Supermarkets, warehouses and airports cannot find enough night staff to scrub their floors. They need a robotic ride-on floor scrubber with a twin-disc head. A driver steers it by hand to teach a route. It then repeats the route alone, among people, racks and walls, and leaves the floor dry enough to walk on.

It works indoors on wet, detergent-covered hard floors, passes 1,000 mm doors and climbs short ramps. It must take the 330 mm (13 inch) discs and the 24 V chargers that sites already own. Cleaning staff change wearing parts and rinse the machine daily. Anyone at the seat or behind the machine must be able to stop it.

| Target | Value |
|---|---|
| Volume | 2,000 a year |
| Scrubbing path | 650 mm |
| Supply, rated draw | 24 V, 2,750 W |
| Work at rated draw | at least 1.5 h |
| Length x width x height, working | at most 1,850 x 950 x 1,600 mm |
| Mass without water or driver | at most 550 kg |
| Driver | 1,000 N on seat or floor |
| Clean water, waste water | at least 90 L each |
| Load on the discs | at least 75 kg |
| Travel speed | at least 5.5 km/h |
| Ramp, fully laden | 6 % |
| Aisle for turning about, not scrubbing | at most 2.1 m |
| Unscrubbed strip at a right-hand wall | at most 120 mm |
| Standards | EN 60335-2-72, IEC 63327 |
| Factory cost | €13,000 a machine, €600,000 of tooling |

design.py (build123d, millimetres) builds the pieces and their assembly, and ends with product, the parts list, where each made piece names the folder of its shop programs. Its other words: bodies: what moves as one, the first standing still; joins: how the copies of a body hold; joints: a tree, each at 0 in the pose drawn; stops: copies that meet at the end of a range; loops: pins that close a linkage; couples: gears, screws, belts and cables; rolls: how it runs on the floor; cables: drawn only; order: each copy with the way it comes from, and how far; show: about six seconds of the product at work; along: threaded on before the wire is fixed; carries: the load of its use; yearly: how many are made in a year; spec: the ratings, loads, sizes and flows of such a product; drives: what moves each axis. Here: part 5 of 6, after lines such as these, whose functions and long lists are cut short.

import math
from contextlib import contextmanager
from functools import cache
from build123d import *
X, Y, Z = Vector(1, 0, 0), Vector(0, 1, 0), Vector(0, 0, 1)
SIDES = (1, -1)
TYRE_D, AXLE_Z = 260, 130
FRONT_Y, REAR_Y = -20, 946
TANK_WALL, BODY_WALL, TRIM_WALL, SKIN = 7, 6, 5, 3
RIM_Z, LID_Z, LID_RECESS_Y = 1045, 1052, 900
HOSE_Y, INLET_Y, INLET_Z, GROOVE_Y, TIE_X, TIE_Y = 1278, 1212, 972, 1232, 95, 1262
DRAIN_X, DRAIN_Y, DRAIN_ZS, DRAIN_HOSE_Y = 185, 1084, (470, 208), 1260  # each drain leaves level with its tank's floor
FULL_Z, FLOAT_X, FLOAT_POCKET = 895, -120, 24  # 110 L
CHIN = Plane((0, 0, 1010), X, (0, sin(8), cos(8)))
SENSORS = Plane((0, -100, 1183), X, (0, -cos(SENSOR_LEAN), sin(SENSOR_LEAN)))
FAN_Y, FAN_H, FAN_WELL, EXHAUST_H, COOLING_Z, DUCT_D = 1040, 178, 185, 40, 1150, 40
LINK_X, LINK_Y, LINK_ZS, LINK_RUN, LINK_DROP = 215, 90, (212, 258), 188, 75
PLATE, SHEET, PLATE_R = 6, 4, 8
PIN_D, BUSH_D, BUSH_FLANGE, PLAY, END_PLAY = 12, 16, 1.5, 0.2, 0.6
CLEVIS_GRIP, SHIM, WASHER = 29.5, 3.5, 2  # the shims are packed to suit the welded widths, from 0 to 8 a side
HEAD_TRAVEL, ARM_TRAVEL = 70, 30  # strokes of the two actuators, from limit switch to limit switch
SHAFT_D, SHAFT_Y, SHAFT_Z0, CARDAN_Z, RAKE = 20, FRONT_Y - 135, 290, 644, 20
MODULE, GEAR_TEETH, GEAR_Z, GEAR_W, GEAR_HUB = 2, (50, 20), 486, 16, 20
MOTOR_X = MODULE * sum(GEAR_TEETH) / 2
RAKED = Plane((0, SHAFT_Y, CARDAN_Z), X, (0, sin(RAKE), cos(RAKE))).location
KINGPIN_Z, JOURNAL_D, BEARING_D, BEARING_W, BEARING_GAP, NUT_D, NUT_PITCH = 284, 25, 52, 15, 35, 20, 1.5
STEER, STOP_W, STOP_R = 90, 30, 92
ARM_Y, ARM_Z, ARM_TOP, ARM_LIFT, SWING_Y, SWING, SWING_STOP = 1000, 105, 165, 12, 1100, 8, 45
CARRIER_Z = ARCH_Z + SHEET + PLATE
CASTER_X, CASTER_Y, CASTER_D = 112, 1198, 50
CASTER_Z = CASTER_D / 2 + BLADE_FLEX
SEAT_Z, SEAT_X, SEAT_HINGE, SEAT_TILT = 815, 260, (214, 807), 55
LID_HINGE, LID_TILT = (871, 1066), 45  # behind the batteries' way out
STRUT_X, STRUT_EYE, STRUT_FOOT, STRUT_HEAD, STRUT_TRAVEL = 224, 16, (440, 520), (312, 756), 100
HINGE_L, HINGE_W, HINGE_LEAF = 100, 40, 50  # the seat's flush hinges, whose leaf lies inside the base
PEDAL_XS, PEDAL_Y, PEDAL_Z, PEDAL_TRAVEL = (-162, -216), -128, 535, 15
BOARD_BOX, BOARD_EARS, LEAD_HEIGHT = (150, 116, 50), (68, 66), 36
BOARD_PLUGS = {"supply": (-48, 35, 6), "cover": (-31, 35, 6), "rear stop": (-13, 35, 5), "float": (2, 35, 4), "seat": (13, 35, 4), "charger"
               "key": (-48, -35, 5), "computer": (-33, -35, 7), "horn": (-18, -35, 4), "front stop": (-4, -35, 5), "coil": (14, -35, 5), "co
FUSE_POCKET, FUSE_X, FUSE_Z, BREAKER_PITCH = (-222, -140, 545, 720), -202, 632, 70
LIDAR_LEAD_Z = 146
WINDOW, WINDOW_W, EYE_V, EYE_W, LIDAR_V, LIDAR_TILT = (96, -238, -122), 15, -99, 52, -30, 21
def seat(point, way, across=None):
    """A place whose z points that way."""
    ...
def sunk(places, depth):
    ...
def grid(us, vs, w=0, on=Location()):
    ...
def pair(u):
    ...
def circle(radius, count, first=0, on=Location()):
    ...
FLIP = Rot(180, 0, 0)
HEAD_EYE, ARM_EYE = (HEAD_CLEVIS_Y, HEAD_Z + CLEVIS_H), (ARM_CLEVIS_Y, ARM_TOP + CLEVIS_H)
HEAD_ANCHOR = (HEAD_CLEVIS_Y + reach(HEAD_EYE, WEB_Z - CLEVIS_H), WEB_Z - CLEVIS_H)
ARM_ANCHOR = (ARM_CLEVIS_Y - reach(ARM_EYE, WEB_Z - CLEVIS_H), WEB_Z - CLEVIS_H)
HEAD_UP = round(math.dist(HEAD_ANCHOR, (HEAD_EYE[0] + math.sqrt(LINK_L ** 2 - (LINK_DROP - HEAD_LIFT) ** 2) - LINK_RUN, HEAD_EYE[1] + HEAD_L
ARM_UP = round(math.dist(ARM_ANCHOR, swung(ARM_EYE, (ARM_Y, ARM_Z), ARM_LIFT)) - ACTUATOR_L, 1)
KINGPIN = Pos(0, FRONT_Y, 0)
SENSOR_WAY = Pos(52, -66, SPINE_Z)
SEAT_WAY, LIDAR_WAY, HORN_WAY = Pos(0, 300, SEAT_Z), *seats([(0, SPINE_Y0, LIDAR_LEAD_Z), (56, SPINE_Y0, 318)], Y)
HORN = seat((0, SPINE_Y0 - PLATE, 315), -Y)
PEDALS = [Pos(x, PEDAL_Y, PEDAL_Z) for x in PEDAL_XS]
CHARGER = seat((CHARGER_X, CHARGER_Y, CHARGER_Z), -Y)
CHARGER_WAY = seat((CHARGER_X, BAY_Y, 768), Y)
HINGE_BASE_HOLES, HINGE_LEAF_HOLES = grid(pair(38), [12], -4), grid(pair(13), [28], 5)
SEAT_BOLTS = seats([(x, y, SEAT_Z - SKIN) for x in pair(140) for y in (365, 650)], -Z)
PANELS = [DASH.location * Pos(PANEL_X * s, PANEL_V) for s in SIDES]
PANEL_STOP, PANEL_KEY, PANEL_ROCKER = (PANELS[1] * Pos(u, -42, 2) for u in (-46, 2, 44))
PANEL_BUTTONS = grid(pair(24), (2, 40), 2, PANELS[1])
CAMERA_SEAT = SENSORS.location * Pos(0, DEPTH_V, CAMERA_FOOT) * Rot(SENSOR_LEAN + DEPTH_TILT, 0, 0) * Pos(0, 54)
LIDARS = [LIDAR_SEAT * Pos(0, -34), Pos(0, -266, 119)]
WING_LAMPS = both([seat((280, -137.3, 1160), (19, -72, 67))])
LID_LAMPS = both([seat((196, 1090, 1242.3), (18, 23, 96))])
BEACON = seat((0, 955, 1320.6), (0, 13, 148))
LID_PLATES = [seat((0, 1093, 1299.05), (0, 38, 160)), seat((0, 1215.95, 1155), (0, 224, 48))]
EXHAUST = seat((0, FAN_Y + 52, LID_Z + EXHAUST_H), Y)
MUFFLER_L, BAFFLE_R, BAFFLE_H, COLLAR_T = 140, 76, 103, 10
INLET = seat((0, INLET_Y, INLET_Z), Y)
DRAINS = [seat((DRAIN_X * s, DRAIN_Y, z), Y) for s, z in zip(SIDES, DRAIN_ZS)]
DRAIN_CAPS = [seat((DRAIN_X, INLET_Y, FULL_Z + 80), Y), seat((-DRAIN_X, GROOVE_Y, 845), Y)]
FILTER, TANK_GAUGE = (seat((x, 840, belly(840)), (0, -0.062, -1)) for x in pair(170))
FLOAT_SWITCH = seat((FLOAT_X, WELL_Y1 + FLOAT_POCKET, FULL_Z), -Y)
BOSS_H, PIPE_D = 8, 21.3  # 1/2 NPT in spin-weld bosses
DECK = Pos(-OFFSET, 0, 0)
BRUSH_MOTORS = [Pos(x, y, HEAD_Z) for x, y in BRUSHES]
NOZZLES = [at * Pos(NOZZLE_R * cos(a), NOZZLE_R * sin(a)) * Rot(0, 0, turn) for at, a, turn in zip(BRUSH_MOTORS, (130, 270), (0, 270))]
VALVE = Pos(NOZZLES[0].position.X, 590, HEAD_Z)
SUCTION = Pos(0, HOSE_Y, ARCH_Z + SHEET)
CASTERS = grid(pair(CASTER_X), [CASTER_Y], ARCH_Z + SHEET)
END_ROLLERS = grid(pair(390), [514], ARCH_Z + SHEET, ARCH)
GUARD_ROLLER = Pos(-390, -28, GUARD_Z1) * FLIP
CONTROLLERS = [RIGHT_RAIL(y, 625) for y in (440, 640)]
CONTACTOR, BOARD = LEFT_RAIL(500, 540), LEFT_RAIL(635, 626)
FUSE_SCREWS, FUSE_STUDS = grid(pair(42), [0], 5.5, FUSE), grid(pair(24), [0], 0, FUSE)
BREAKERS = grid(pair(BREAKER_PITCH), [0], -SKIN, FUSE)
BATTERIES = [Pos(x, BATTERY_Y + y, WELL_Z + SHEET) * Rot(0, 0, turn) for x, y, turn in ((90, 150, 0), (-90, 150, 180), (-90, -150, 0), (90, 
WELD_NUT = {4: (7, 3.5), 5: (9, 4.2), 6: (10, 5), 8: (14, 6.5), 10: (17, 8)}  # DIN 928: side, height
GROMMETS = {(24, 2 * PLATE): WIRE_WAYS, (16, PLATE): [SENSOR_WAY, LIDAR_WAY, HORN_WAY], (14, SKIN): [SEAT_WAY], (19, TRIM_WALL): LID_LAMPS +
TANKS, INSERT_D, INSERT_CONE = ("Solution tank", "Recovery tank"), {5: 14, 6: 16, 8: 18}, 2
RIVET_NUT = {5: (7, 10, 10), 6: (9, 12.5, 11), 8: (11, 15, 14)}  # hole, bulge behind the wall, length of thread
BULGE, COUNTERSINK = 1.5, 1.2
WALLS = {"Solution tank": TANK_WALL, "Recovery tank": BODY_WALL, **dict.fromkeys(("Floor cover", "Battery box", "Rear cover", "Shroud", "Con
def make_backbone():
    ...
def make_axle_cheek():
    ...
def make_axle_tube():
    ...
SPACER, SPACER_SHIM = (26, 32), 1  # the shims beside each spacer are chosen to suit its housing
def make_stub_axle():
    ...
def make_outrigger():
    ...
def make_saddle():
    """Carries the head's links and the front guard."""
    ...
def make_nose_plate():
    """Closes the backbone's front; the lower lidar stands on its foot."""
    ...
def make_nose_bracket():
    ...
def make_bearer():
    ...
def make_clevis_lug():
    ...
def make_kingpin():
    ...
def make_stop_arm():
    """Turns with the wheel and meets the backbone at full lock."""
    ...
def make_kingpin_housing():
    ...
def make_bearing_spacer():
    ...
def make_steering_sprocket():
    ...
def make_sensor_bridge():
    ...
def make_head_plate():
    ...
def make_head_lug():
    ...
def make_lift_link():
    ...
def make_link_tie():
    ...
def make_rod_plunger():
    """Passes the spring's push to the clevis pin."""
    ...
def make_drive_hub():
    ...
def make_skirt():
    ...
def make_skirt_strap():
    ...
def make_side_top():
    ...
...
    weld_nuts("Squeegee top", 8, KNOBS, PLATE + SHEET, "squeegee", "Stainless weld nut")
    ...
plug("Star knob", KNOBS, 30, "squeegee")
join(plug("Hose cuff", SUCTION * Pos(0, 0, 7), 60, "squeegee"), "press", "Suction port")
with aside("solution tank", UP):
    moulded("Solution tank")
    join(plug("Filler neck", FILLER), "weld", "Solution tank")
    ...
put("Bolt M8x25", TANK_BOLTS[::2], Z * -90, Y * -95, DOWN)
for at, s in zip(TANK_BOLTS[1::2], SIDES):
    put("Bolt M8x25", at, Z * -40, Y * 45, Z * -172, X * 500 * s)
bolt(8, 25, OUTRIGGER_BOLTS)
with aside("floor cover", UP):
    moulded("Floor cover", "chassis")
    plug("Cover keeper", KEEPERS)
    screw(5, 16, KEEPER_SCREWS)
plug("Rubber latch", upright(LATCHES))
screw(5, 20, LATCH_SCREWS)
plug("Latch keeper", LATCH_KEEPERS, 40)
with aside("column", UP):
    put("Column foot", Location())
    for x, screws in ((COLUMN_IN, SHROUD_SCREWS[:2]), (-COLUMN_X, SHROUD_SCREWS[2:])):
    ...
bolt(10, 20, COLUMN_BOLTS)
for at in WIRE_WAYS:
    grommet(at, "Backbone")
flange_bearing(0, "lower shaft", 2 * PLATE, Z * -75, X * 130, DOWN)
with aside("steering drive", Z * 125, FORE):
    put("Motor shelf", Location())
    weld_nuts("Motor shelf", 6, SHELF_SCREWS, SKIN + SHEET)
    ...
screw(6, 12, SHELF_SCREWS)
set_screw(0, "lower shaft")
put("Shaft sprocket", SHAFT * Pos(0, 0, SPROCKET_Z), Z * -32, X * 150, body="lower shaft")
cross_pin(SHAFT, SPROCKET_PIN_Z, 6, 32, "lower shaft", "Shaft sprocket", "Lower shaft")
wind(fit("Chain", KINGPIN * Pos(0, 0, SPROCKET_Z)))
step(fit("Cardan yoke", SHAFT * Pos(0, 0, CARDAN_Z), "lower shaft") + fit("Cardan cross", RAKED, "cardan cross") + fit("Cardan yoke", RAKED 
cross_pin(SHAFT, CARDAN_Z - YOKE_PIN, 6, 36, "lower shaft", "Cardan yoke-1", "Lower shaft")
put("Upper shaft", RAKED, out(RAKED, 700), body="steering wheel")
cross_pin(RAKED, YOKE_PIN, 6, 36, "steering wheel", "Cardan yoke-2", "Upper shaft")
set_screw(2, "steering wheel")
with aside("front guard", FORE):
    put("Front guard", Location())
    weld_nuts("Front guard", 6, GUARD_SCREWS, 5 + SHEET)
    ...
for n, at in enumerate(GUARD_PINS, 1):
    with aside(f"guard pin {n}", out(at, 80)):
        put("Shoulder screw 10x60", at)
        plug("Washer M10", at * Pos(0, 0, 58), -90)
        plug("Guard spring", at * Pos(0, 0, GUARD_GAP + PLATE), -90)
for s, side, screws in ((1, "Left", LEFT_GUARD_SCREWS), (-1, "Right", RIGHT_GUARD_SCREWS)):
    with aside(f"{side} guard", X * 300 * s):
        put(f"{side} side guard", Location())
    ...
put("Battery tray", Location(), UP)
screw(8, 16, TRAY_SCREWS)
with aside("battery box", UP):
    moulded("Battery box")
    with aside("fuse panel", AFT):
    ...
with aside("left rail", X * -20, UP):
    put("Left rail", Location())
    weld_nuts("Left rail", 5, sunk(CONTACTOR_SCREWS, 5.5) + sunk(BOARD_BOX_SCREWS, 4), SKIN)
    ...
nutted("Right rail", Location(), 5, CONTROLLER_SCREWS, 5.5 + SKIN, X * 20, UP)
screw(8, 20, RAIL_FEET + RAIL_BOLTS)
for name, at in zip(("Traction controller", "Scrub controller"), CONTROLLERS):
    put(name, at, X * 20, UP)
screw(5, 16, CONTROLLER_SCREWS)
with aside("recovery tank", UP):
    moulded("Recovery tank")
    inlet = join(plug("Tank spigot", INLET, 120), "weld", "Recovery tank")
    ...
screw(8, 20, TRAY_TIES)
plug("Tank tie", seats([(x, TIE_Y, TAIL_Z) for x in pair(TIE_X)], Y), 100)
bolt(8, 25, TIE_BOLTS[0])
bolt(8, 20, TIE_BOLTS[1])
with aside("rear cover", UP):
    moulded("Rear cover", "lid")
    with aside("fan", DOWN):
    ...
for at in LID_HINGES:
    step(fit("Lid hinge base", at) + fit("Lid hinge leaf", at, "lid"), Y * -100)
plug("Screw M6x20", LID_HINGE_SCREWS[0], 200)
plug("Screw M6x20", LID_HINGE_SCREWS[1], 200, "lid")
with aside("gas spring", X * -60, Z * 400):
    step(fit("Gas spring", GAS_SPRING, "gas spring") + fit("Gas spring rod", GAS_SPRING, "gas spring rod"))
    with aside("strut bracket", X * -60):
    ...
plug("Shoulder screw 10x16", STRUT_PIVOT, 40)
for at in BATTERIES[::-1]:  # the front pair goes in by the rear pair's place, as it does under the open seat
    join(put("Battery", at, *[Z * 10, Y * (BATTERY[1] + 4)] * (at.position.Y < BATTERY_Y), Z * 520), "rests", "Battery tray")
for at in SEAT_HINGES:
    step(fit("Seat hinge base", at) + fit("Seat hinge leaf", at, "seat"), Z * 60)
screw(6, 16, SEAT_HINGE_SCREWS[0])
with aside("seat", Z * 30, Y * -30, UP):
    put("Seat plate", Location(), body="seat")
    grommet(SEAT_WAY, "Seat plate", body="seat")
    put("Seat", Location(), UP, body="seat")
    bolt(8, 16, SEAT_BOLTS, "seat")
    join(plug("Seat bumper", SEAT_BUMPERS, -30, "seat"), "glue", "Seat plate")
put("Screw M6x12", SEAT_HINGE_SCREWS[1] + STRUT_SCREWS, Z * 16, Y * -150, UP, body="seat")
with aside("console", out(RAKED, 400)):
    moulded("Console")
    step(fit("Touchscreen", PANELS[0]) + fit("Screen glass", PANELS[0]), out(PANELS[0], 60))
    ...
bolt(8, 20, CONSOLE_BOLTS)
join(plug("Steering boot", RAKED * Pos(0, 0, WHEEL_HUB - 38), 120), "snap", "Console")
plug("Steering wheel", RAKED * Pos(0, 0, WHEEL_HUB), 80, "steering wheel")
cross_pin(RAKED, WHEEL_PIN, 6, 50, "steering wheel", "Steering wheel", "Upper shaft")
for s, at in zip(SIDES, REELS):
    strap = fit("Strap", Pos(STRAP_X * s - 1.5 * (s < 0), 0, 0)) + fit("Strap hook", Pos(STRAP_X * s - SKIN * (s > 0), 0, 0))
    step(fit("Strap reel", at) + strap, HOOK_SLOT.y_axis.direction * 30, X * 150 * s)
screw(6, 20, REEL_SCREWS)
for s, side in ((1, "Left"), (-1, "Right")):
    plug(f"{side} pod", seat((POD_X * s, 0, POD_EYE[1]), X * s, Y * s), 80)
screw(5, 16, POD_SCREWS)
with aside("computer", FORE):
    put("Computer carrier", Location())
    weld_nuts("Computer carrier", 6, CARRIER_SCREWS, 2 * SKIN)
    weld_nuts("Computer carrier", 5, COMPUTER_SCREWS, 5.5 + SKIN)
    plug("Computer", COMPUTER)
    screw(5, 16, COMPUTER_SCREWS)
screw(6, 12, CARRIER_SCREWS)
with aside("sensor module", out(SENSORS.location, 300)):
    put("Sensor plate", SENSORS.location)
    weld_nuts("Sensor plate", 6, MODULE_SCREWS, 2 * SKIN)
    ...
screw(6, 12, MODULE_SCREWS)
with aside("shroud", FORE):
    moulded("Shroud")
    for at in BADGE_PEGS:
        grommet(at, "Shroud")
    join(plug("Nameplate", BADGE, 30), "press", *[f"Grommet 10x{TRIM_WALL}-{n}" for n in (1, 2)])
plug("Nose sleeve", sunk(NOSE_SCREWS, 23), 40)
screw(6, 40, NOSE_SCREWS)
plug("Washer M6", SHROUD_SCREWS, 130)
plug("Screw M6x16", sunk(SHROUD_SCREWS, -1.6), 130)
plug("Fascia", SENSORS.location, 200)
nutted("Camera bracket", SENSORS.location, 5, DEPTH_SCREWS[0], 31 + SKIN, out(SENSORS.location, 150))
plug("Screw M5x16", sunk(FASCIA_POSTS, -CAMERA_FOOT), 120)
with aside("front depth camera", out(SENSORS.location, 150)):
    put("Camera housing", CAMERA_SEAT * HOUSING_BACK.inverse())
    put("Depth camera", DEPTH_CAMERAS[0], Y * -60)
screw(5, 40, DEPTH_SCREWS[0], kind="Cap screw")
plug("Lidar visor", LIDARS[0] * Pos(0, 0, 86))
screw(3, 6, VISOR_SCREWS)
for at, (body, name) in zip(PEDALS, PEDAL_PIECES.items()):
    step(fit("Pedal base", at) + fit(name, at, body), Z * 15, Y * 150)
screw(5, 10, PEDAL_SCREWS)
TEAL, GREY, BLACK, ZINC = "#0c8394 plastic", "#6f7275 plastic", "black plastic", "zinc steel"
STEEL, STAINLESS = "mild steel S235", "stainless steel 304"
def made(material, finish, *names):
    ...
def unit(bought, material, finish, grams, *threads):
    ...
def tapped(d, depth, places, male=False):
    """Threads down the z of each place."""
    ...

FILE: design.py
def stud(d, length, top=0):
    return tapped(d, length, [Pos(0, 0, top)], True)


WHEEL_DRIVE = "wheel drive motor 24 V 850 W with 22:1 gear, spring-applied brake, encoder and tyre 260 x 90"
REAR_WHEEL = "wheel 260 x 80 with solid tyre, hub bored 52"
FLANGE_UNIT, CARDAN = "flange bearing unit UCFL204", "universal joint DIN 808, bores 20"
STEERING_MOTOR = "planetary gear motor 24 V 100 W, 150 rpm, 6 N m, with encoder"
PIVOT_BEARING = "angular contact ball bearing 7205, sealed"  # a pair back to back
ACTUATOR, ARM_ACTUATOR = (f"linear actuator 24 V 60 W 1500 N, stroke {stroke}, with limit switches, potentiometer and slotted hollow rod" for stroke in (HEAD_TRAVEL, ARM_TRAVEL))
BRUSH_MOTOR = "gear motor 24 V 450 W, 225 rpm"
CASTER, PEDAL = "rigid castor 50 x 22 with M10 stem", "pedal unit with return spring and Hall sensor 5 V"
LID_HINGE_UNIT, SEAT_HINGE_UNIT = "torque hinge 4 N m with stop", f"flush hinge {HINGE_L} x {HINGE_W}"
GAS_SPRING_UNIT, REEL = f"gas spring 8/18, 300 N, stroke {STRUT_TRAVEL}, with eyes", "retractable belt barrier 50 mm with hook"
SCREEN = "touchscreen 24 V 6 W"

PIECES = {
    **made("HDPE", GREY, "Solution tank", "Floor cover", "Rear cover"),
    **made("HDPE", TEAL, "Battery box", "Recovery tank", "Shroud", "Console"),
    **made("ABS", BLACK, "Fascia", "Left pod", "Right pod"),
    **made("aluminium A380", "#e2621b paint", "Camera housing"),
    **made("structural steel S355", "black paint", "Backbone", "Axle tube", "Stub axle", "Seat plate"),
    **made("alloy steel 42CrMo4", ZINC, "Kingpin"),  # bought quenched and tempered
    **made(STEEL, "black paint", "Axle cheek", "Stop arm", "Guard tab", "Outrigger", "Saddle", "Nose plate", "Nose bracket", "Bearer", "Clevis lug", "Battery tray", "Tank tie",
           "Left rail", "Right rail", "Motor shelf", "Computer carrier", "Sensor plate", "Lidar bracket", "Lidar visor", "Control panel", "Strut bracket", "Button plate",
           "Head plate", "Head lug", "Lift link", "Link tie", "Side top", "Left side frame", "Right side frame", "Squeegee arm", "Arm tongue", "Squeegee carrier",
           "Front guard", "Guard rib", "Left guard arm", "Right guard arm", "Left side guard", "Right side guard", "Fuse panel", "Camera bracket", "Latch bracket", "Pivot tube"),
    **made(STEEL, "#0c8394 paint", "Column foot", "Column side", "Column back", "Column top", "Bearing shelf", "Pedal plate", "Breaker door"),
    **made("steel C45", ZINC, "Kingpin housing", "Bearing spacer", "Steering sprocket", "Steering gear", "Steering pinion", "Lower shaft", "Upper shaft"),
    **made(STAINLESS, "stainless steel", "Sensor bridge", "Cover keeper", "Fan plate", "Splash baffle", "Rod plunger", "Skirt strap", "Side strap", "Squeegee top", "Front rib", "Rear rib", "Front strap", "Rear strap", "Channel end", "Suction port"),
    **made("aluminium 6061-T6", "aluminium", "Drive hub"),
    **made("acetal (POM)", "#d9d9d4 plastic", "Wall roller"),
    **made("rubber NR", "#b5392a rubber", "Side blade", "Front blade", "Rear blade"),
    **made("rubber EPDM", "black rubber", "Skirt", "Fan gasket"),
    **made("foam", "black rubber", "Fan collar"),
    **made("FR4", "green", "Interface board"),
    **{name: {"bought": f"{norm} {name.split()[-1]}"} for name in PLACES for kind, norm in
       (("Screw M", "ISO7380"), ("Bolt M", "ISO4017"), ("Cap screw M", "ISO4762"), ("Set screw M", "ISO4026"), ("Pin ", "ISO2338")) if name.startswith(kind)},
    "Lock nut M20": {"bought": "ISO4035 M20x1.5"}, "Lock nut M10": {"bought": "ISO7040 M10"}, "Lock nut M8": {"bought": "ISO7040 M8"}, "Washer M6": {"bought": "ISO7089 M6"}, "Washer M10": {"bought": "ISO7089 M10"}, "Retaining clip": {"bought": "DIN6799 9"},
    "Bearing inner ring": {"bought": "BEARING 6205"}, "Bearing outer ring": {"bought": "BEARING 6205"},
    "Pivot bearing inner ring": unit(PIVOT_BEARING, "steel", "steel", 45), "Pivot bearing outer ring": unit(PIVOT_BEARING, "steel", "steel", 85),
    "Magnet": unit("angle sensor's magnet in a non-magnetic M6 screw", "stainless steel", "stainless steel", 5, stud(6, 9)),
    "Standoff": {"bought": "STANDOFF M3x12"}, "Seat bumper": {"bought": "FOOT 20x12"},
    **{name: {**unit(f"sealed countersunk rivet nut M{d}, grip {grip}", "stainless steel", "stainless steel", 2 * d - 7, tapped(d, size[2], [Pos(0, 0, -grip - BULGE)])), "set": True}
       for d, size in RIVET_NUT.items() for grip in set(WALLS.values()) if (name := f"Rivet nut M{d} grip {grip}") in PLACES},
    **{name: unit(f"spin-weld plug with a blind brass insert M{d}, for a {grip} mm wall", "HDPE", BLACK, 3 * d - 8, tapped(d, insert_depth(d, grip), [Location()]))
       for d in INSERT_D for grip in set(WALLS.values()) if (name := f"Weld insert M{d} grip {grip}") in PLACES},
    **{name: unit(f"{kind.lower()} DIN 928 M{d}", material, finish, round(side * side * high / 170, 1), tapped(d, high, [Pos(0, 0, high)])) for d, (side, high) in WELD_NUT.items()
       for kind, material, finish in (("Weld nut", "steel", "black paint"), ("Stainless weld nut", "stainless steel", "stainless steel")) if (name := f"{kind} M{d}") in PLACES},
    "Edge clip": unit("edge clip for 6 mm plate with cable loop", "PA6", BLACK, 5),
    "Bearing shims": unit("pack of shims DIN 988 25 x 35", "steel", "steel", 4),
    "Shim pack": unit("pack of shims DIN 988 12 x 18", "stainless steel", "stainless steel", 4),
    "Flange nut M10": unit("serrated flange nut DIN 6923 M10", "steel", ZINC, 12, tapped(10, 10, [Pos(0, 0, 10)])),
    "Thumb screw M5x16": unit("knurled thumb screw DIN 464 M5 x 16", "stainless steel", "stainless steel", 16, stud(5, 16)),
    "Truss screw M6x16": unit("truss head screw M6 x 16", "stainless steel", "blackened steel", 7, stud(6, 16)),
    f"Clevis pin {PIN_D}x{CLEVIS_GRIP}": unit(f"grooved clevis pin {PIN_D}, grip {CLEVIS_GRIP}", "steel", ZINC, 37),
    **{f"Grommet {hole}x{panel}": unit(f"snap-in cable grommet {hole} for a {panel} mm panel", "rubber EPDM", "black rubber", hole // 8) for hole, panel in GROMMETS},
    "Bush": unit("flanged plain bush 12 x 16 x 6", "bronze", "bronze", 7),
    "Key": unit("parallel key DIN 6885 6 x 6 x 30", "steel", "steel", 8),
    "Hub washer": unit("large washer ISO 7093 8", "stainless steel", "stainless steel", 6),
    **{f"Shoulder screw {d}x{length}": unit(f"shoulder screw ISO 7379 {d} x {length}, class 12.9", "steel", ZINC, grams, stud(*SHOULDER_SCREW[d][:2]))
       for d, length, grams in ((12, 10, 34), (12, 16, 39), (12, 50, 69), (10, 16, 25), (10, 25, 30), (10, 60, 51))},
    "Shoulder screw 10x5": unit("short shoulder screw 10 x 5, M8", "stainless steel", "blackened steel", 18, stud(*SHOULDER_SCREW[10][:2])),
    "Rod spring": unit("die spring ISO 10243 16 x 76, heavy load", "spring steel", "#b5281e paint", 40),
    "Guard spring": unit("compression spring 2.5 x 19 x 60", "spring steel", ZINC, 22),
    "Nose sleeve": unit("spacer 12 x 6.6 x 23", "aluminium", "black paint", 5),
    **{name: unit(f"hexagon standoff M5 x {length}", "steel", ZINC, grams, stud(5, 8), tapped(5, 12, [Pos(0, 0, length)])) for name, length, grams in (("Sensor post", EYE_W, 21), ("Fascia post", WINDOW_W, 6))},
    "Strap post": unit("headed stud M5 with collar", "steel", ZINC, 17, stud(5, 13)), "Latch keeper": unit("headed stud M5", "stainless steel", "blackened steel", 10, stud(5, 13)),
    "Star knob": unit("star knob M8 x 20", "PA6", "#e8c21a plastic", 40, stud(8, 20)),
    "Switch nut": unit("ring nut M22 x 1", "PA6", BLACK, 2, tapped(22, 6, [Pos(0, 0, 6)])),
    "Wheel drive": unit(WHEEL_DRIVE, "steel", "black paint", 23000, tapped(8, 10, circle(45, 4, 45, Pos(0, 0, KINGPIN_Z - PLATE - AXLE_Z)))),
    "Drive wheel": unit(WHEEL_DRIVE, "rubber", "#3a3a3a rubber", 5500),
    "Rear wheel": unit(REAR_WHEEL, "cast iron", "#3c3d3f paint", 5200), "Rear tyre": unit(REAR_WHEEL, "rubber", "#2c2c2c rubber", 1500),
    "Hub cap": unit("push-in hub cap 58", "PP", BLACK, 22),
    "Flange bearing housing": unit(FLANGE_UNIT, "cast iron", "dark grey paint", 360), "Flange bearing ring": unit(FLANGE_UNIT, "steel", "steel", 120, tapped(6, 6, [seat((16, 0, 30), X)])),
    "Cardan yoke": unit(CARDAN, "steel", "steel", 210), "Cardan cross": unit(CARDAN, "steel", "steel", 30),
    "Shaft sprocket": unit("sprocket 06B, 15 teeth, bore 20", "steel", "blackened steel", 140),
    "Chain": unit("roller chain 06B-1, 60 links", "steel", "blackened steel", 235),
    "Steering motor": unit(STEERING_MOTOR, "steel", "black paint", 3100, tapped(5, 12, circle(25, 4, 45, FLIP))), "Steering motor shaft": unit(STEERING_MOTOR, "steel", "steel", 60),
    "Angle sensor": unit("Hall angle sensor 5 V, absolute", "PA6", BLACK, 15),
    "Steering wheel": unit("steering wheel 300, bore 20", "PP", BLACK, 900), "Steering boot": unit("shaft bellows 20/40", "rubber", "black rubber", 45),
    "Actuator": unit(ACTUATOR, "aluminium", "dark grey paint", 1700), "Actuator rod": unit(ACTUATOR, "stainless steel", "stainless steel", 300),
    "Arm actuator": unit(ARM_ACTUATOR, "aluminium", "dark grey paint", 1700), "Arm actuator rod": unit(ARM_ACTUATOR, "stainless steel", "stainless steel", 300),
    "Brush motor": unit(BRUSH_MOTOR, "steel", "black paint", 9800, tapped(8, 14, circle(68, 4, 45, FLIP))),
    "Brush motor shaft": unit(BRUSH_MOTOR, "steel", "steel", 320, tapped(8, 22, [Pos(0, 0, 52.5) * FLIP])),
    "Brush": unit("disc brush 330", "PP", "#2b2b2d plastic", 2200),
    "Solution valve": unit("solenoid valve 24 V 8 W, 3/8 inch", "PA6", BLACK, 160),
    **{f"Nozzle {shape}": unit(f"bulkhead {shape} M10 with 3/8 inch barbs", "brass", "brass", 35, stud(10, 18)) for shape in ("tee", "elbow")},
    **{f"{side} latch": unit(f"hand knob M8 x 20, {colour}", "PA6", finish, 45, stud(8, 20)) for side, colour, finish in (("Left", "yellow", "#e8b21a plastic"), ("Right", "black", BLACK))},
    "Lid gasket": unit("push-on edge seal with bulb, EPDM", "rubber EPDM", "black rubber", 150),
    "Caster fork": unit(CASTER, "stainless steel", "stainless steel", 110, stud(10, 21, 21)), "Caster wheel": unit(CASTER, "rubber", "grey rubber", 45),
    "Front bristles": unit("strip brush 83 x 1100", "PA6", BLACK, 700), "Left bristles": unit("strip brush 83 x 210", "PA6", BLACK, 135), "Right bristles": unit("strip brush 83 x 180", "PA6", BLACK, 110),
    "Battery": unit("lead-acid traction battery 6 V 280 Ah", "PP", "#5a2422 plastic", 44500),
    "Traction controller": unit("sealed motor controller 24 V 110 A with CAN, pedal inputs, brake and steering outputs and low-voltage cut-off", "aluminium", "black paint", 1300),
    "Scrub controller": unit("sealed motor controller 24 V with CAN, 3 x 30 A and 2 x 6 A", "aluminium", "black paint", 1300),
    "Contactor": unit("sealed contactor 24 V 250 A, IP67, with auxiliary contact", "PA6", BLACK, 480), "Main fuse": unit("slow fuse 150 A in covered holder", "PA6", BLACK, 90),
    **{f"{use} breaker": unit(f"push-to-reset circuit breaker 32 V {amps} A", "PA6", BLACK, 25, stud(12, 11, 11)) for use, amps in (("Control", 10), ("Charge", 40))},
    "Breaker nut": unit("panel nut M12 x 1", "brass", "chrome", 2, tapped(12, 3, [Pos(0, 0, 3)])),
    "Board box": unit("flanged cover 150 x 116 x 50 with gasket and cable membranes, IP65", "PC", GREY, 170),
    "Horn": unit("disc horn 24 V 12 W with M8 stud", "steel", "black paint", 190, stud(8, 14)),
    "Computer": unit("navigation computer 24 V 45 W with CAN, fanless", "aluminium", "black paint", 2100),
    "Charger socket": unit("charging connector 24 V 50 A with interlock contact", "PC", BLACK, 70),
    "Lidar": unit("2D lidar 24 V 4 W", "PC", BLACK, 250, tapped(5, 10, grid(pair(20), [18], 0, FLIP)), tapped(3, 6, grid(pair(12), [0], 86))),
    "Depth camera": unit("3D time-of-flight camera 24 V 7 W", "aluminium", "black paint", 190), "Camera": unit("camera 5 V 1 W", "aluminium", "black paint", 45),
    "Touchscreen": unit(SCREEN, "PC", BLACK, 480), "Screen glass": unit(SCREEN, "glass", "#1c2a38 plastic", 45),
    "Stop button": unit("emergency stop switch 22 mm, 24 V 6 A, two opening contacts", "PA6", "#c8201a plastic", 55, stud(22, 14)),
    "Start button": unit("push button 22 mm, blue, 24 V", "PA6", "#1f5fc4 plastic", 30, stud(22, 14)),
    "Push button": unit("push button 22 mm, 24 V", "PA6", "#2f3133 plastic", 30, stud(22, 14)),
    "Key switch": unit("key switch 22 mm, 24 V 10 A", "zinc", "chrome", 70, stud(22, 14)),
    "Direction switch": unit("selector switch 22 mm, 24 V", "PA6", BLACK, 35, stud(22, 14)),
    "Signal lamp": unit("LED marker lamp 24 V 0.5 W for a 19 mm grommet", "PC", "#f09a14 plastic", 12),
    "Beacon base": unit("LED beacon 24 V 4 W", "ABS", BLACK, 150, stud(48, 8, 42)), "Beacon lens": unit("screw-on dome lens, amber", "PC", "#f09a14 plastic", 70, tapped(48, 10, [Pos(0, 0, 44)])),
    "Vacuum fan": unit("bypass vacuum fan 24 V 450 W, 33 L/s, with thermal cut-out", "steel", ZINC, 2700, tapped(6, 12, FAN_THREADS)),
    "Float cage": unit("float shut-off cage", "PP", "white plastic", 60),
    "Fan filter": unit("filter sleeve 92 x 100", "foam", "#2f3133 rubber", 15),
    "Exhaust muffler": unit("tube muffler 40 with hood", "PP", BLACK, 60), "Vent tube": unit("snap-in duct 40 x 64", "PP", BLACK, 15),
    "Tank spigot": unit("straight spin-weld spigot 38", "HDPE", BLACK, 25), "Hose elbow": unit("elbow cuff 38", "rubber EPDM", "black rubber", 50),
    "Drain cap": unit("drain hose cap 38 with holder", "PP", BLACK, 65),
    "Filler neck": unit("spin-weld filler neck 62", "HDPE", BLACK, 55), "Fill cap": unit("vented tank cap 62", "PP", BLACK, 75, tapped(62, 20, [Pos(0, 0, 34)])),
    "Hose cuff": unit("hose cuff 38", "rubber EPDM", "black rubber", 30), "Hose clamp": unit("worm-drive hose clip 32-50", "stainless steel", "stainless steel", 20),
    "Bucket plug": unit("push-in plug 70", "rubber EPDM", "black rubber", 75),
    "Tank boss": unit("spin-weld boss 1/2 NPT", "HDPE", BLACK, 10, tapped(PIPE_D, BOSS_H + 10, [Pos(0, 0, BOSS_H)])),
    "Solution filter": unit("bowl strainer, 1/2 NPT to 3/8 inch barb", "PP", "#d9d9d4 plastic", 120, stud(PIPE_D, 18)),
    "Level switch": unit("float switch 24 V, 1/2 NPT", "PP", "white plastic", 25, stud(PIPE_D, 18)),
    "Rubber latch": unit("rubber draw latch 125", "rubber", "black rubber", 50), "Nameplate": unit("oval badge 180 x 72", "ABS", "#1b1d20 plastic", 80),
    "Pedal base": unit(PEDAL, "aluminium", "black paint", 190), **{name: unit(PEDAL, "steel", "black paint", 380) for name in PEDAL_PIECES.values()},
    "Lid hinge base": unit(LID_HINGE_UNIT, "stainless steel", "stainless steel", 190), "Lid hinge leaf": unit(LID_HINGE_UNIT, "stainless steel", "stainless steel", 210),
    "Seat hinge base": unit(SEAT_HINGE_UNIT, "steel", ZINC, 80), "Seat hinge leaf": unit(SEAT_HINGE_UNIT, "steel", ZINC, 75, tapped(6, 7.5, HINGE_LEAF_HOLES)),
    "Gas spring": unit(GAS_SPRING_UNIT, "steel", "black paint", 190), "Gas spring rod": unit(GAS_SPRING_UNIT, "steel", "chrome", 70),
    "Seat": unit("driver's seat with slides and seat switch", "PVC", "#2a2b2d plastic", 11000, tapped(8, 18, sunk(SEAT_BOLTS, SKIN))),
    "Strap reel": unit(REEL, "ABS", BLACK, 420), "Strap": unit(REEL, "fabric", "#e9c81c plastic", 50), "Strap hook": unit(REEL, "steel", "black paint", 45)}
PIECES["Filler neck"]["threads"] = stud(62, 20, 34)


# ================================================================ cables and hoses


def cable(d, *way, finish="black rubber"):
    """A lead through points, with rounded corners; a body's name stands before the points that it carries."""
    points, owners, body = [], [], "chassis"
    for item in way:
        if isinstance(item, str):
            body = item
        else:
            points.append(Vector(item))
            owners.append(body)
    runs = [b - a for a, b in zip(points, points[1:])]
    want = [0, *[4 * d * math.tan(math.radians(a.get_angle(b) / 2)) for a, b in zip(runs, runs[1:])], 0]
    share = [min(1, 0.98 * run.length / (want[k] + want[k + 1] + 1e-6)) for k, run in enumerate(runs)]
    stops = [(owners[0], points[0], runs[0])]
    for k in range(1, len(runs)):
        leg = want[k] * min(share[k - 1:k + 1])
        stops += [(owners[k], points[k] + run.normalized() * leg * s, run) for run, s in ((runs[k - 1], -1), (runs[k], 1))][leg < 1:]
    stops.append((owners[-1], points[-1], runs[-1]))
    return {"d": d, "finish": finish, "through": [[owner, [round(v, 1) for v in point], [round(v, 3) for v in run.normalized()]] for owner, point, run in stops]}


def on(at, *points):
    return [(at * Pos(*point)).position for point in points]


def tail(at, depth, length):
    """The last run of a lead into the back of a switch or lamp."""
    return on(at, (0, 0, -depth - length), (0, 0, -depth))


def post(battery, minus):
    return on(BATTERIES[battery], TERMINALS[minus] + Z * 3)[0]


def socket(name, aside=0):
    """A lead from its plug on the interface board out through the box."""
    u, v, _ = BOARD_PLUGS[name]
    return on(BOARD, (u + aside, v, 16), (u + aside, v, LEAD_HEIGHT), (u + aside, math.copysign(BOARD_BOX[1] / 2 + 22, v), LEAD_HEIGHT))


def overhead(name, z, aside=0):
    """From the box up to a height over the batteries."""
    way = socket(name, aside)
    return [*way[:2], (way[2].X, way[2].Y, z)]


def forward(name, lane, x):
    """From the box down through the left chase."""
    way = socket(name)
    return [*way, *down_the_chase(1, lane, x, way[2].Y - 30)]


def down_the_chase(side, lane, x, y):
    """From the battery bay down through the tank's chase and in under the backbone's flange."""
    across, along, high = (200 + 13 * (lane % 3)) * side, 276 + 18 * (lane // 3), 490 + 14 * (lane // 3)
    low = 284 - 12 * (lane % 3)
    return [(across, y, high), (across, along, high), (across, along, low), (x, along, low)]


def from_charger(x, v):
    """Up inside the battery box's front wall and out over the batteries."""
    return [*on(CHARGER, (x, v, 0), (x, v, -18)), *on(CHARGER_WAY, (x, 6 - v, -12), (x, 6 - v, 30))]

def motor_lead(controller, lane, x):
    y = CONTROLLERS[controller].position.Y - 60 + 14 * lane
    chase = down_the_chase(-1, lane, x, y)
    return [(-214, y, 567), *chase]


def up_the_column(x, y, z=328):
    """Forward in the backbone and up through a wire way."""
    return [(x, 215, z), (x, y, z), (x, y, 430)]


def from_computer(x, *further):
    return [(x, -226, 802), (x, -226, 825), (x, -140, 825), *further]


def into_console(side, u, v):
    low, high = on(CHIN.location, (52 * side + u, v - 34, -40), (52 * side + u, v - 34, 50))
    return [(low.X, -112, 950), low, high]


def to_panel(y, entry, well, at):
    """Up the column's right side, into the console and through the well's floor to a switch."""
    way, back = on(PANELS[1], (*well, -75), (*well, -22)), on(at, (0, 0, -24))[0]
    return [(-86, y, 490), (-86, y, 850), *into_console(-1, *entry), *way, back + (way[1] - back).normalized() * 9]


def into_cover(x, z):
    return [(x, 865, 790), (x, 865, 1010), "lid", (x, 862, z), (x, 930, z)]


def behind_panel(at, depth, x=0):
    """A terminal behind the fuse panel, and the first run of its lead."""
    return on(at, (0, x, -depth), (0, x, -depth - 28))


RED = "#b5281e rubber"
FUSE_IN, FUSE_OUT = (behind_panel(at, 22) for at in FUSE_STUDS)
COVER_HUB = tail(LID_PLATES[1], 32, 30)

# Supply rails
#   24 V, 115 A at rated work, 229 A with every drive at its peak: four 6 V batteries in series, slow 150 A main fuse, 250 A contactor, both controllers; 25 mm2
#   24 V, 40 A: from the main fuse through the charge breaker to the charging socket; 6 mm2
#   24 V, 4.5 A: from the main fuse through the 10 A control breaker, the board's 7 A fuse and the key; 1.5 mm2. It feeds all but the drives, so that with the key off nothing draws current
#   5 V, 0.1 A: converter on the interface board; the computer makes its own 5 V, 3 A for cameras and angle sensor, and the traction controller its own for the pedals
# Traction controller: wheel motor (110 A peak), its brake and encoder in one cable; steering motor (12 A peak) and its encoder in one cable; both pedals, so that braking needs no computer
# Scrub controller: both brush motors and the vacuum fan (30 A each), both actuators (6 A each) with their potentiometers, solution valve, tank gauge
# Stop chain: each stop button opens both sides of the contactor's coil, and the charger's plug its plus side; all drives are cut and the brake closes. The board compares both sides and the contactor's auxiliary contact
# Interface board: contactor, horn, beacon, rear lamps; seat switch, float switch, direction switch and each button on an input of its own. One CAN bus joins board, computer and controllers
# Computer: two lidars, three depth cameras, three cameras, touchscreen, wing lamps, steering angle sensor
CABLES = [
    # Batteries and power
    *[cable(10, post(a, 1), post(b, 0)) for a, b in ((3, 2), (2, 0), (0, 1))],
    cable(10, post(3, 0), (100, 450, 772), (FUSE_X, 330, 772), (FUSE_X, 330, FUSE_IN[0].Z), FUSE_IN[0], finish=RED),
    cable(10, FUSE_OUT[0], (FUSE_X, 322, FUSE_OUT[0].Z), (-222, 322, 700), (-215, 322, 785), (209, 485, 785), (209, 485, 580), finish=RED),
    cable(10, (209, 515, 580), (209, 515, 774), (-198, 380, 774), (-198, 380, 671), finish=RED),
    cable(10, post(1, 1), (-198, 500, 764), (-198, 410, 750), (-198, 410, 671)),
    cable(10, (-198, 380, 659), (-196, 380, 595), (-196, 580, 595), (-198, 580, 659), finish=RED),
    cable(10, (-198, 410, 659), (-187, 410, 620), (-187, 610, 620), (-198, 610, 659)),
    *[cable(d, *FUSE_OUT, *behind_panel(at, 37, 7)[::-1], finish=RED) for d, at in zip((4, 6), BREAKERS)],
    cable(6, *from_charger(3.2, 7), (-186, 310, 768), (-186, 326, 640), *behind_panel(BREAKERS[1], 37, -7)[::-1], finish=RED),
    cable(6, *from_charger(-3.2, 7), (40, 350, 775), (-120, 540, 775), post(1, 1)),
    # Motors, actuators and valve
    cable(12, *motor_lead(0, 2, 160), (160, 200, 282), (176, 110, 274), (176, 60, 207), (190, 30, 207), (190, -115, 207), (200, -115, 112), (200, FRONT_Y, 112),
          "swivel", (186, FRONT_Y, 192), (122, FRONT_Y, 192)),  # the loop pays out over both locks
    cable(8, *motor_lead(0, 1, -59), *up_the_column(-59, SHAFT_Y), (-100, SHAFT_Y, 490), (-100, SHAFT_Y, 600), (-60, -112, 620), (MOTOR_X, -100, 700), (MOTOR_X, -100, 745), (MOTOR_X, -133, 745)),
    cable(9, *motor_lead(1, 0, 50), (50, 350, 320), (50, 440, 320), (50, 520, 280), "head", (70, 466, 223), (144, 466, 223)),
    cable(9, *motor_lead(1, 3, -50), (-50, 360, 320), (-50, 520, 320), (-50, 610, 270), "head", (-70, 566, 223), (-144, 566, 223)),
    cable(6, *motor_lead(1, 4, -36), (-38, 360, 340), (-38, 400, 340), (-60, 610, 340), "head actuator", *on(ACTUATORS[0], (60, 24, 50), (24, 24, 50))),
    cable(6, *motor_lead(1, 5, 36), (38, 360, 340), (38, 400, 340), (58, 790, 340), "arm actuator", *on(ACTUATORS[1], (58, 24, 50), (24, 24, 50))),
    cable(5, *motor_lead(1, 6, 64), (64, 370, 332), (64, 560, 332), (64, 630, 270), "head", *on(DECK * VALVE, (0, 0, 100), (0, 0, 42))),
    cable(4, *motor_lead(1, 7, -66), (-66, 370, 332), (-66, 835, 332), (-62, 835, 126), *on(TANK_GAUGE, (0, 0, 66), (0, 0, BOSS_H + 14))),
    cable(8, (-198, 670, 671), (-198, 670, 790), *into_cover(-6, 1087), (-42, 930, 1120), (-42, 930, 1275), (0, FAN_Y, 1275), (0, FAN_Y, LID_Z + FAN_H - 12)),
    cable(5, *motor_lead(0, 8, 54), *up_the_column(54, SHAFT_Y + 6.5, 338), (54, -196, 450), (0, -232, 460), (-150, -232, 460), (-146, -200, 500), (-146, PEDAL_Y - 20, 500)),
    cable(4, (PEDAL_XS[0] - 22, PEDAL_Y, 500), (PEDAL_XS[1] + 22, PEDAL_Y, 500)),
    # Interface board
    cable(3, *overhead("supply", 780, 1.6), (-195, 326, 780), *behind_panel(BREAKERS[0], 37, -7)[::-1], finish=RED),
    cable(3, *overhead("supply", 775, -1.6), (-100, 640, 775), post(1, 1)),
    cable(5, *socket("coil"), (199, 575, 530), (200, 528, 530)),
    cable(4, *overhead("charger", 790), (120, 400, 790), *from_charger(0, 0)[::-1]),
    cable(6, *overhead("controllers", 792), (-198, 501, 792), (-198, 501, 679)),
    cable(5, (-198, 510, 679), (-198, 510, 715), (-198, 701, 715), (-198, 701, 679)),
    cable(4, *overhead("seat", 798), (150, 470, 798), (150, 280, 792), (90, 350, 782), "seat", (0, 300, 792), (0, 300, 868)),
    cable(4, *overhead("float", 782), (FLOAT_X, 864, 782), (FLOAT_X, 864, 836), *on(FLOAT_SWITCH, (0, 0, 44), (0, 0, BOSS_H + 14))),
    cable(7, *forward("computer", 0, 59), *up_the_column(59, SHAFT_Y), (59, -228, 480), (59, -228, 638)),
    cable(4, *forward("horn", 4, 44), (44, 215, 318), (44, -120, 318), *on(HORN_WAY, (0, 0, 40), (0, 0, -26)), *on(HORN, (35, 0, 20))),
    cable(5, *forward("key", 2, -53.5), *up_the_column(-53.5, SHAFT_Y + 6.5, 338), *to_panel(SHAFT_Y + 10, (7, -4), (6, -4), PANEL_KEY)),
    cable(5, *forward("front stop", 3, -53.5), *up_the_column(-53.5, SHAFT_Y - 6.5, 318), *to_panel(SHAFT_Y - 10, (-7, -4), (-6, -4), PANEL_STOP)),
    cable(7, *forward("console", 1, -49), *up_the_column(-49, SHAFT_Y), *to_panel(SHAFT_Y, (0, -6), (0, 4), PANEL_BUTTONS[0])),
    *[cable(2.5, *tail(PANEL_BUTTONS[0], 34, 9)[::-1], *tail(at, 34, 9)) for at in (PANEL_ROCKER, *PANEL_BUTTONS[1:])],  # a core for each switch, and the common
    # Rear cover
    cable(5, *overhead("rear stop", 796), *into_cover(0, 1096), (30, 930, 1120), (30, 930, 1255), (30, 1060, 1252), *tail(LID_PLATES[0], 32, 16)),
    cable(6, *overhead("cover", 790), *into_cover(5, 1087), (42, 930, 1110), (42, 930, 1258), (42, 1140, 1255), *COVER_HUB),
    cable(3, "lid", *COVER_HUB[::-1], (-30, 1140, 1255), (-30, 1040, 1262), *tail(BEACON, 0, 40)),
    *[cable(3, "lid", *COVER_HUB[::-1], (110 * s, 1130, 1190), *tail(at, 16, 24)) for s, at in zip(SIDES, LID_LAMPS)],
    # Computer
    cable(5, *from_computer(20), *on(SENSORS.location, (8, -254, -36), (8, -254, 8), (0, -156, 8), (0, -156, 26)), *on(CAMERA_SEAT, (0, 0, -8), (0, 0, 5))),
    cable(4, *from_computer(-20), *on(SENSORS.location, (-8, -254, -36), (-8, -254, 8), (-12, -130, 8), (0, EYE_V, 8), (0, EYE_V, EYE_W))),
    cable(5, *from_computer(0), *on(SENSORS.location, (0, -262, -36), (0, -262, 8), (60, -240, 8), (60, -100, 8)), *on(LIDARS[0], (60, 0, 20), (30, 0, 20))),
    cable(5, (40, -228, 638), (40, -228, 470), (50, SHAFT_Y, 430), (50, SHAFT_Y, 328), (30, -204, 328), (0, -204, 250), (0, -204, LIDAR_LEAD_Z), (0, -236, LIDAR_LEAD_Z)),
    cable(4, (76, -228, 638), (76, -228, 460), (54, -162, 420), (54, -162, 340), *on(SENSOR_WAY, (0, 0, -25), (0, 0, 33)), (0, SENSOR_WAY.position.Y, 398), (0, FRONT_Y - 11, 398)),
    cable(6, *from_computer(40), *into_console(1, 0, -6), *on(PANELS[0], (0, 0, -75), (0, 0, -28))),
    *[cable(4, *from_computer(52 * s), *into_console(s, 6 * s, 3), (256 * s, 2, 1080), (256 * s, -3, 1105), (256 * s, -13, 1132), (292 * s, -13, 1132), (290 * s, -6, 1090), (288 * s, -22, 1090)) for s in SIDES],
    *[cable(4, *from_computer(64 * s), *into_console(s, 0, 7), (258 * s, -7, 1072), (258 * s, -7, 1132), (292 * s, -7, 1132), (292 * s, 22, 1132), (292 * s, 22, 1111)) for s in SIDES],
    *[cable(3, *from_computer(76 * s), *into_console(s, -6 * s, 3), (200 * s, -112, 1085), (250 * s, -122, 1125), on(at, (0, 0, -16))[0]) for s, at in zip(SIDES, WING_LAMPS)],
    # Solution hoses, 3/8 inch: about 2 L/min by gravity; ear clips hold them on their barbs and are left off
    cable(13, *on(FILTER, (0, 52, BOSS_H + 24), (0, 72, BOSS_H + 24)), (180, 720, 120), "head", *on(DECK * VALVE, (0, 90, 16), (0, 36, 16)), finish="clear"),
    cable(13, "head", *on(DECK * VALVE, (0, -36, 16)), *on(DECK * NOZZLES[0], (0, 30, 16)), finish="clear"),
    cable(13, "head", *on(DECK * NOZZLES[0], (-30, 0, 16), (-110, 0, 16)), *on(DECK * NOZZLES[1], (0, 100, 16), (0, 30, 16)), finish="clear"),
    # Suction hose, which stretches, and drain hoses
    cable(44, "squeegee", (0, HOSE_Y, 113), "chassis", (0, HOSE_Y - 4, 470), *on(INLET, (0, 250, 5 + ELBOW_IN + ELBOW_R), (0, ELBOW_R + ELBOW_OUT, 5 + ELBOW_IN + ELBOW_R))),
    *[cable(40, *on(at, (0, 0, 5 + CUFF_L), (0, 0, DRAIN_HOSE_Y - DRAIN_Y)), (at.position.X, DRAIN_HOSE_Y, at.position.Z + 220), *on(cap, (0, 120, CAP_OUT), (0, 20, CAP_OUT))) for at, cap in zip(DRAINS, DRAIN_CAPS)]]


# ================================================================ motion


def hinge(name, on, at, axis, moves=None, **words):
    return {"name": name, "type": "hinge", "on": on, "moves": moves or name, "at": list(at), "axis": list(axis), **words}


def slide(name, on, moves, at, **words):
    return {"name": name, "type": "slide", "on": on, "moves": moves, "at": list(at.position), "axis": list(at.z_axis.direction), **words}


def loop(first, second, at, axis=X):
    return {"between": [first, second], "at": list(at), "axis": list(axis)}


def drive(joint, fixed, moving, rated, peak, speed, **words):
    return {"joint": joint, "by": [fixed, moving], "rated": rated, "peak": peak, "speed": speed, **words}


LUGS = [(0, LINK_Y + LINK_RUN, z - LINK_DROP) for z in LINK_ZS]
# The controller stops the head's rod at the set brush current; the rest of the stroke follows worn bristles and ramps
# Each inner limit switch is the raised position. Past 0 the brushes and blades stand on the floor and the rod's spring takes up the stroke; its slot is no joint here
HEAD_STROKE, ARM_STROKE = [HEAD_UP, round(HEAD_UP + HEAD_TRAVEL, 1)], [ARM_UP, round(ARM_UP + ARM_TRAVEL, 1)]

JOINTS = [
    hinge("steer", "chassis", KINGPIN.position, Z, "swivel", range=[-STEER, STEER]),
    hinge("drive wheel", "swivel", (0, FRONT_Y, AXLE_Z), X),
    hinge("lower shaft", "chassis", SHAFT.position, Z),
    hinge("steering motor", "chassis", PINION.position, Z),
    hinge("cardan cross", "lower shaft", RAKED.position, X),
    hinge("steering wheel", "chassis", RAKED.position, RAKED.z_axis.direction),
    *[hinge(f"{side} wheel", "chassis", at.position, X) for side, at in zip(("left", "right"), HUBS)],
    *[hinge(f"{side} links", "chassis", (0, LINK_Y, z), X) for side, z in zip(("lower", "upper"), LINK_ZS)],
    hinge("head", "lower links", LUGS[0], X),
    hinge("head actuator", "chassis", (0, *HEAD_ANCHOR), X),
    slide("head lift", "head actuator", "head rod", ACTUATORS[0], range=HEAD_STROKE),
    *[hinge(f"{side} brush", "head", at.position, Z) for side, at in zip(("left", "right"), on_deck(BRUSH_MOTORS))],
    hinge("arm", "chassis", (0, ARM_Y, ARM_Z), X),
    hinge("arm actuator", "chassis", (0, *ARM_ANCHOR), X),
    slide("squeegee lift", "arm actuator", "arm rod", ACTUATORS[1], range=ARM_STROKE),
    hinge("swing", "arm", (0, SWING_Y, CARRIER_Z), Z, "squeegee", range=[-SWING, SWING], holds_by="load"),
    *[hinge(f"{side} caster", "squeegee", (at.position.X, CASTER_Y, CASTER_Z), X) for side, at in zip(("left", "right"), CASTERS)],
    *[hinge(f"{side} roller", "squeegee", at.position, Z) for side, at in zip(("left", "right"), END_ROLLERS)],
    hinge("guard roller", "chassis", GUARD_ROLLER.position, Z),
    *[hinge(body, "chassis", at.position, X, range=[-PEDAL_TRAVEL, 0], holds_by=[f"Pedal base-{n}", f"{name}-1"]) for n, (at, (body, name)) in enumerate(zip(PEDALS, PEDAL_PIECES.items()), 1)],
    hinge("seat", "chassis", (0, *SEAT_HINGE), X, range=[0, SEAT_TILT], holds_by=["Gas spring-1", "Gas spring rod-1"]),
    hinge("gas spring", "chassis", GAS_SPRING.position, X),
    slide("gas spring rod", "gas spring", "gas spring rod", GAS_SPRING, range=[0, round(STRUT_STROKE, 1)]),
    hinge("lid", "chassis", (0, *LID_HINGE), X, range=[0, LID_TILT], after={"seat": SEAT_TILT}, holds_by=["Lid hinge base-1", "Lid hinge leaf-1"])]

WORK = {"left brush": 1, "right brush": -1}  # the discs turn toward each other


def scrub(turns, **moves):
    return {**{name: 360 * turns * way for name, way in WORK.items()}, **{name.replace("_", " "): value for name, value in moves.items()}}


product = {
    "name": "Robotic ride-on floor scrubber", "yearly": 2000,
    "pieces": PIECES, "bodies": BODIES, "joins": JOINS, "joints": JOINTS, "order": STEPS[0], "cables": CABLES,
    "loops": [loop("cardan cross", "steering wheel", (RAKED * Pos(0, 13)).position, RAKED.y_axis.direction), loop("upper links", "head", LUGS[1]),
              loop("head rod", "head", (0, *HEAD_EYE)), loop("arm rod", "arm", (0, *ARM_EYE)), loop("gas spring rod", "seat", (STRUT_X, *STRUT_HEAD))],
    "couples": [{"follows": "lower shaft", "drive": "steer", "between": ["Shaft sprocket-1", "Steering sprocket-1"], "belt": "Chain-1"},
                {"follows": "steering motor", "drive": "lower shaft", "ratio": -GEAR_TEETH[0] / GEAR_TEETH[1], "between": ["Steering pinion-1", "Steering gear-1"]}],
    "stops": [*[{"joint": "steer", "at": STEER * s, "between": ["Stop arm-1", "Backbone-1"]} for s in SIDES],
              *[{"joint": "swing", "at": SWING * s, "between": ["Arm tongue-1", "Cap screw M8x16-1"]} for s in SIDES],
              *[{"joint": body, "at": at, "between": [f"Pedal base-{n}", f"{name}-1"]} for n, (body, name) in enumerate(PEDAL_PIECES.items(), 1) for at in (-PEDAL_TRAVEL, 0)],
              {"joint": "seat", "at": 0, "between": ["Seat bumper-1", "Battery box-1"]}, {"joint": "seat", "at": SEAT_TILT, "between": ["Gas spring-1", "Gas spring rod-1"]},
              *[{"joint": "lid", "at": at, "between": ["Lid hinge base-1", "Lid hinge leaf-1"]} for at in (0, LID_TILT)]],
    "drives": [drive("drive wheel", "Wheel drive-1", "Drive wheel-1", 62, 180, 786, brake=True),
               drive("steer", "Steering motor-1", "Steering motor shaft-1", 40, 90, 120),
               *[drive(name, f"Brush motor-{n}", f"Brush motor shaft-{n}", 19, 45, 1350) for n, name in enumerate(WORK, 1)],
               *[drive(name, f"{by}-1", f"{by} rod-1", 1500, 2000, 20) for name, by in (("head lift", "Actuator"), ("squeegee lift", "Arm actuator"))]],
    "rolls": {"along": [0, -1, 0], "driven_by": "drive wheel",
              "wheels": [["drive wheel", "Drive wheel-1"], ["left wheel", "Rear tyre-1"], ["right wheel", "Rear tyre-2"]]},
    "show": [{"move": {"head lift": HEAD_STROKE[0], "squeegee lift": ARM_STROKE[0]}, "seconds": 0.8},
             {"move": scrub(1, head_lift=0, squeegee_lift=0), "seconds": 0.8}, {"light": True, "seconds": 0.2},
             {"move": scrub(6, drive_wheel=300), "seconds": 1.5, "steady": True},
             {"move": scrub(10, drive_wheel=400, steer=50, swing=-6), "seconds": 1.1},
             {"move": scrub(15, drive_wheel=520, steer=-50, swing=6), "seconds": 1.4},
             {"move": scrub(18, drive_wheel=620, steer=0, swing=0), "seconds": 0.8}],
    "carries": [{"on": ["Seat-1"], "newtons": 1000}, {"on": ["Floor cover-1"], "newtons": 1000}],
    "spec": {"size": [1650, 850, 1450], "grams": 492000, "volts": 24, "watts": 2750,
             "flows": [{"of": "water", "bar": 0.03, "bore": 4, "in": list(*on(FILTER, (0, 0, -6))), "out": list(*on(DECK * NOZZLES[1], (0, 0, -15)))},
                       {"of": "air", "bar": 0.14, "bore": 20, "in": list(*on(SUCTION, (0, 0, 3))), "out": list(*on(EXHAUST, (0, 0, MUFFLER_L)))}]}}


if __name__ == "__main__":
    assembly = Compound(children=[
        *placed("Backbone", make_backbone()),  # Backbone
        *placed("Weld nut M10", make_weld_nut(10)),  # Weld nut M10
        *placed("Axle cheek", make_axle_cheek()),  # Axle cheek
        *placed("Axle tube", make_axle_tube()),  # Axle tube
        *placed("Stub axle", make_stub_axle()),  # Stub axle
        *placed("Outrigger", make_outrigger()),  # Outrigger
        *placed("Weld nut M8", make_weld_nut(8)),  # Weld nut M8
        *placed("Saddle", make_saddle()),  # Saddle
        *placed("Nose plate", make_nose_plate()),  # Nose plate
        *placed("Nose bracket", make_nose_bracket()),  # Nose bracket
        *placed("Weld nut M6", make_weld_nut(6)),  # Weld nut M6
        *placed("Bearer", make_bearer()),  # Bearer
        *placed("Clevis lug", make_clevis_lug()),  # Clevis lug
        *placed("Grommet 16x6", make_grommet(16, 6)),  # Grommet 16x6
        *placed("Edge clip", make_edge_clip()),  # Edge clip
        *placed("Kingpin housing", make_kingpin_housing()),  # Kingpin housing
        *placed("Pivot bearing inner ring", make_inner_ring()),  # Pivot bearing inner ring
        *placed("Pivot bearing outer ring", make_outer_ring()),  # Pivot bearing outer ring
        *placed("Bearing spacer", make_bearing_spacer()),  # Bearing spacer
        *placed("Bearing shims", make_ring(25.1, 35, SPACER_SHIM)),  # Bearing shims
        *placed("Bolt M8x16", make_bolt(8, 16)),  # Bolt M8x16
        *placed("Wheel drive", make_wheel_drive()),  # Wheel drive
        *placed("Drive wheel", make_drive_wheel()),  # Drive wheel
        *placed("Stop arm", make_stop_arm()),  # Stop arm
        *placed("Kingpin", make_kingpin()),  # Kingpin
        *placed("Steering sprocket", make_steering_sprocket()),  # Steering sprocket
        *placed("Bolt M8x30", make_bolt(8, 30)),  # Bolt M8x30
        *placed("Lock nut M20", make_nut(20)),  # Lock nut M20
        *placed("Magnet", make_magnet()),  # Magnet
        *placed("Sensor bridge", make_sensor_bridge()),  # Sensor bridge
        *placed("Stainless weld nut M4", make_weld_nut(4)),  # Stainless weld nut M4
        *placed("Angle sensor", make_angle_sensor()),  # Angle sensor
        *placed("Screw M4x12", make_screw(4, 12)),  # Screw M4x12
        *placed("Rear wheel", make_rear_wheel()),  # Rear wheel
        *placed("Rear tyre", make_rear_tyre()),  # Rear tyre
        *placed("Bearing inner ring", make_inner_ring()),  # Bearing inner ring
        *placed("Bearing outer ring", make_outer_ring()),  # Bearing outer ring
        *placed("Hub cap", make_hub_cap()),  # Hub cap
        *placed("Lidar", make_lidar()),  # Lidar
        *placed("Screw M5x12", make_screw(5, 12)),  # Screw M5x12
        *placed("Horn", make_horn()),  # Horn
        *placed("Link tie", make_link_tie()),  # Link tie
        *placed("Lift link", make_lift_link()),  # Lift link
        *placed("Bush", make_bush()),  # Bush
        *placed("Shim pack", make_ring(12.1, 18, SHIM)),  # Shim pack
        *placed("Shoulder screw 12x16", make_shoulder_screw(12, 16)),  # Shoulder screw 12x16
        *placed("Flange nut M10", make_flange_nut()),  # Flange nut M10
        *placed("Head plate", make_head_plate()),  # Head plate
        *placed("Weld nut M5", make_weld_nut(5)),  # Weld nut M5
        *placed("Head lug", make_head_lug()),  # Head lug
        *placed("Latch bracket", make_latch_bracket()),  # Latch bracket
        *placed("Brush motor", make_brush_motor()),  # Brush motor
        *placed("Brush motor shaft", make_brush_motor_shaft()),  # Brush motor shaft
        *placed("Nozzle tee", make_nozzle(2)),  # Nozzle tee
        *placed("Nozzle elbow", make_nozzle(1)),  # Nozzle elbow
        *placed("Lock nut M10", make_nut(10)),  # Lock nut M10
        *placed("Key", make_key()),  # Key
        *placed("Drive hub", make_drive_hub()),  # Drive hub

        *placed("Cap screw M8x12", make_cap_screw(8, 12)),  # Cap screw M8x12
        *placed("Hub washer", make_ring(8.4, 24, 2)),  # Hub washer
        *placed("Bolt M8x20", make_bolt(8, 20)),  # Bolt M8x20
        *placed("Brush", make_brush()),  # Brush
        *placed("Skirt", make_skirt()),  # Skirt
        *placed("Skirt strap", make_skirt_strap()),  # Skirt strap
        *placed("Screw M6x16", make_screw(6, 16)),  # Screw M6x16
        *placed("Solution valve", make_valve()),  # Solution valve
        *placed("Shoulder screw 10x5", make_shoulder_screw(10, 5)),  # Shoulder screw 10x5
        *placed("Left side frame", make_left_side_frame()),  # Left side frame
        *placed("Side top", make_side_top()),  # Side top
        *placed("Side blade", make_side_blade()),  # Side blade
        *placed("Side strap", make_side_strap()),  # Side strap
        *placed("Stainless weld nut M5", make_weld_nut(5)),  # Stainless weld nut M5
        *placed("Screw M5x16", make_screw(5, 16)),  # Screw M5x16
        *placed("Left latch", make_side_latch()),  # Left latch
        *placed("Right side frame", make_right_side_frame()),  # Right side frame
        *placed("Right latch", make_side_latch()),  # Right latch
        *placed("Actuator", make_actuator(HEAD_UP)),  # Actuator
        *placed("Actuator rod", make_actuator_rod()),  # Actuator rod
        *placed("Rod spring", make_rod_spring()),  # Rod spring
        *placed("Rod plunger", make_rod_plunger()),  # Rod plunger
        *placed("Clevis pin 12x29.5", make_clevis_pin(29.5)),  # Clevis pin 12x29.5
        *placed("Retaining clip", make_e_clip()),  # Retaining clip
        *placed("Arm actuator", make_actuator(ARM_UP)),  # Arm actuator
        *placed("Arm actuator rod", make_actuator_rod()),  # Arm actuator rod
        *placed("Squeegee arm", make_squeegee_arm()),  # Squeegee arm
        *placed("Arm tongue", make_arm_tongue()),  # Arm tongue
        *placed("Pivot tube", make_pivot_tube()),  # Pivot tube
        *placed("Squeegee carrier", make_squeegee_carrier()),  # Squeegee carrier
        *placed("Cap screw M8x16", make_cap_screw(8, 16)),  # Cap screw M8x16
        *placed("Lock nut M8", make_nut(8)),  # Lock nut M8
        *placed("Washer M10", make_ring(10.5, 20, 2)),  # Washer M10
        *placed("Caster fork", make_caster_fork()),  # Caster fork
        *placed("Caster wheel", make_caster_wheel()),  # Caster wheel
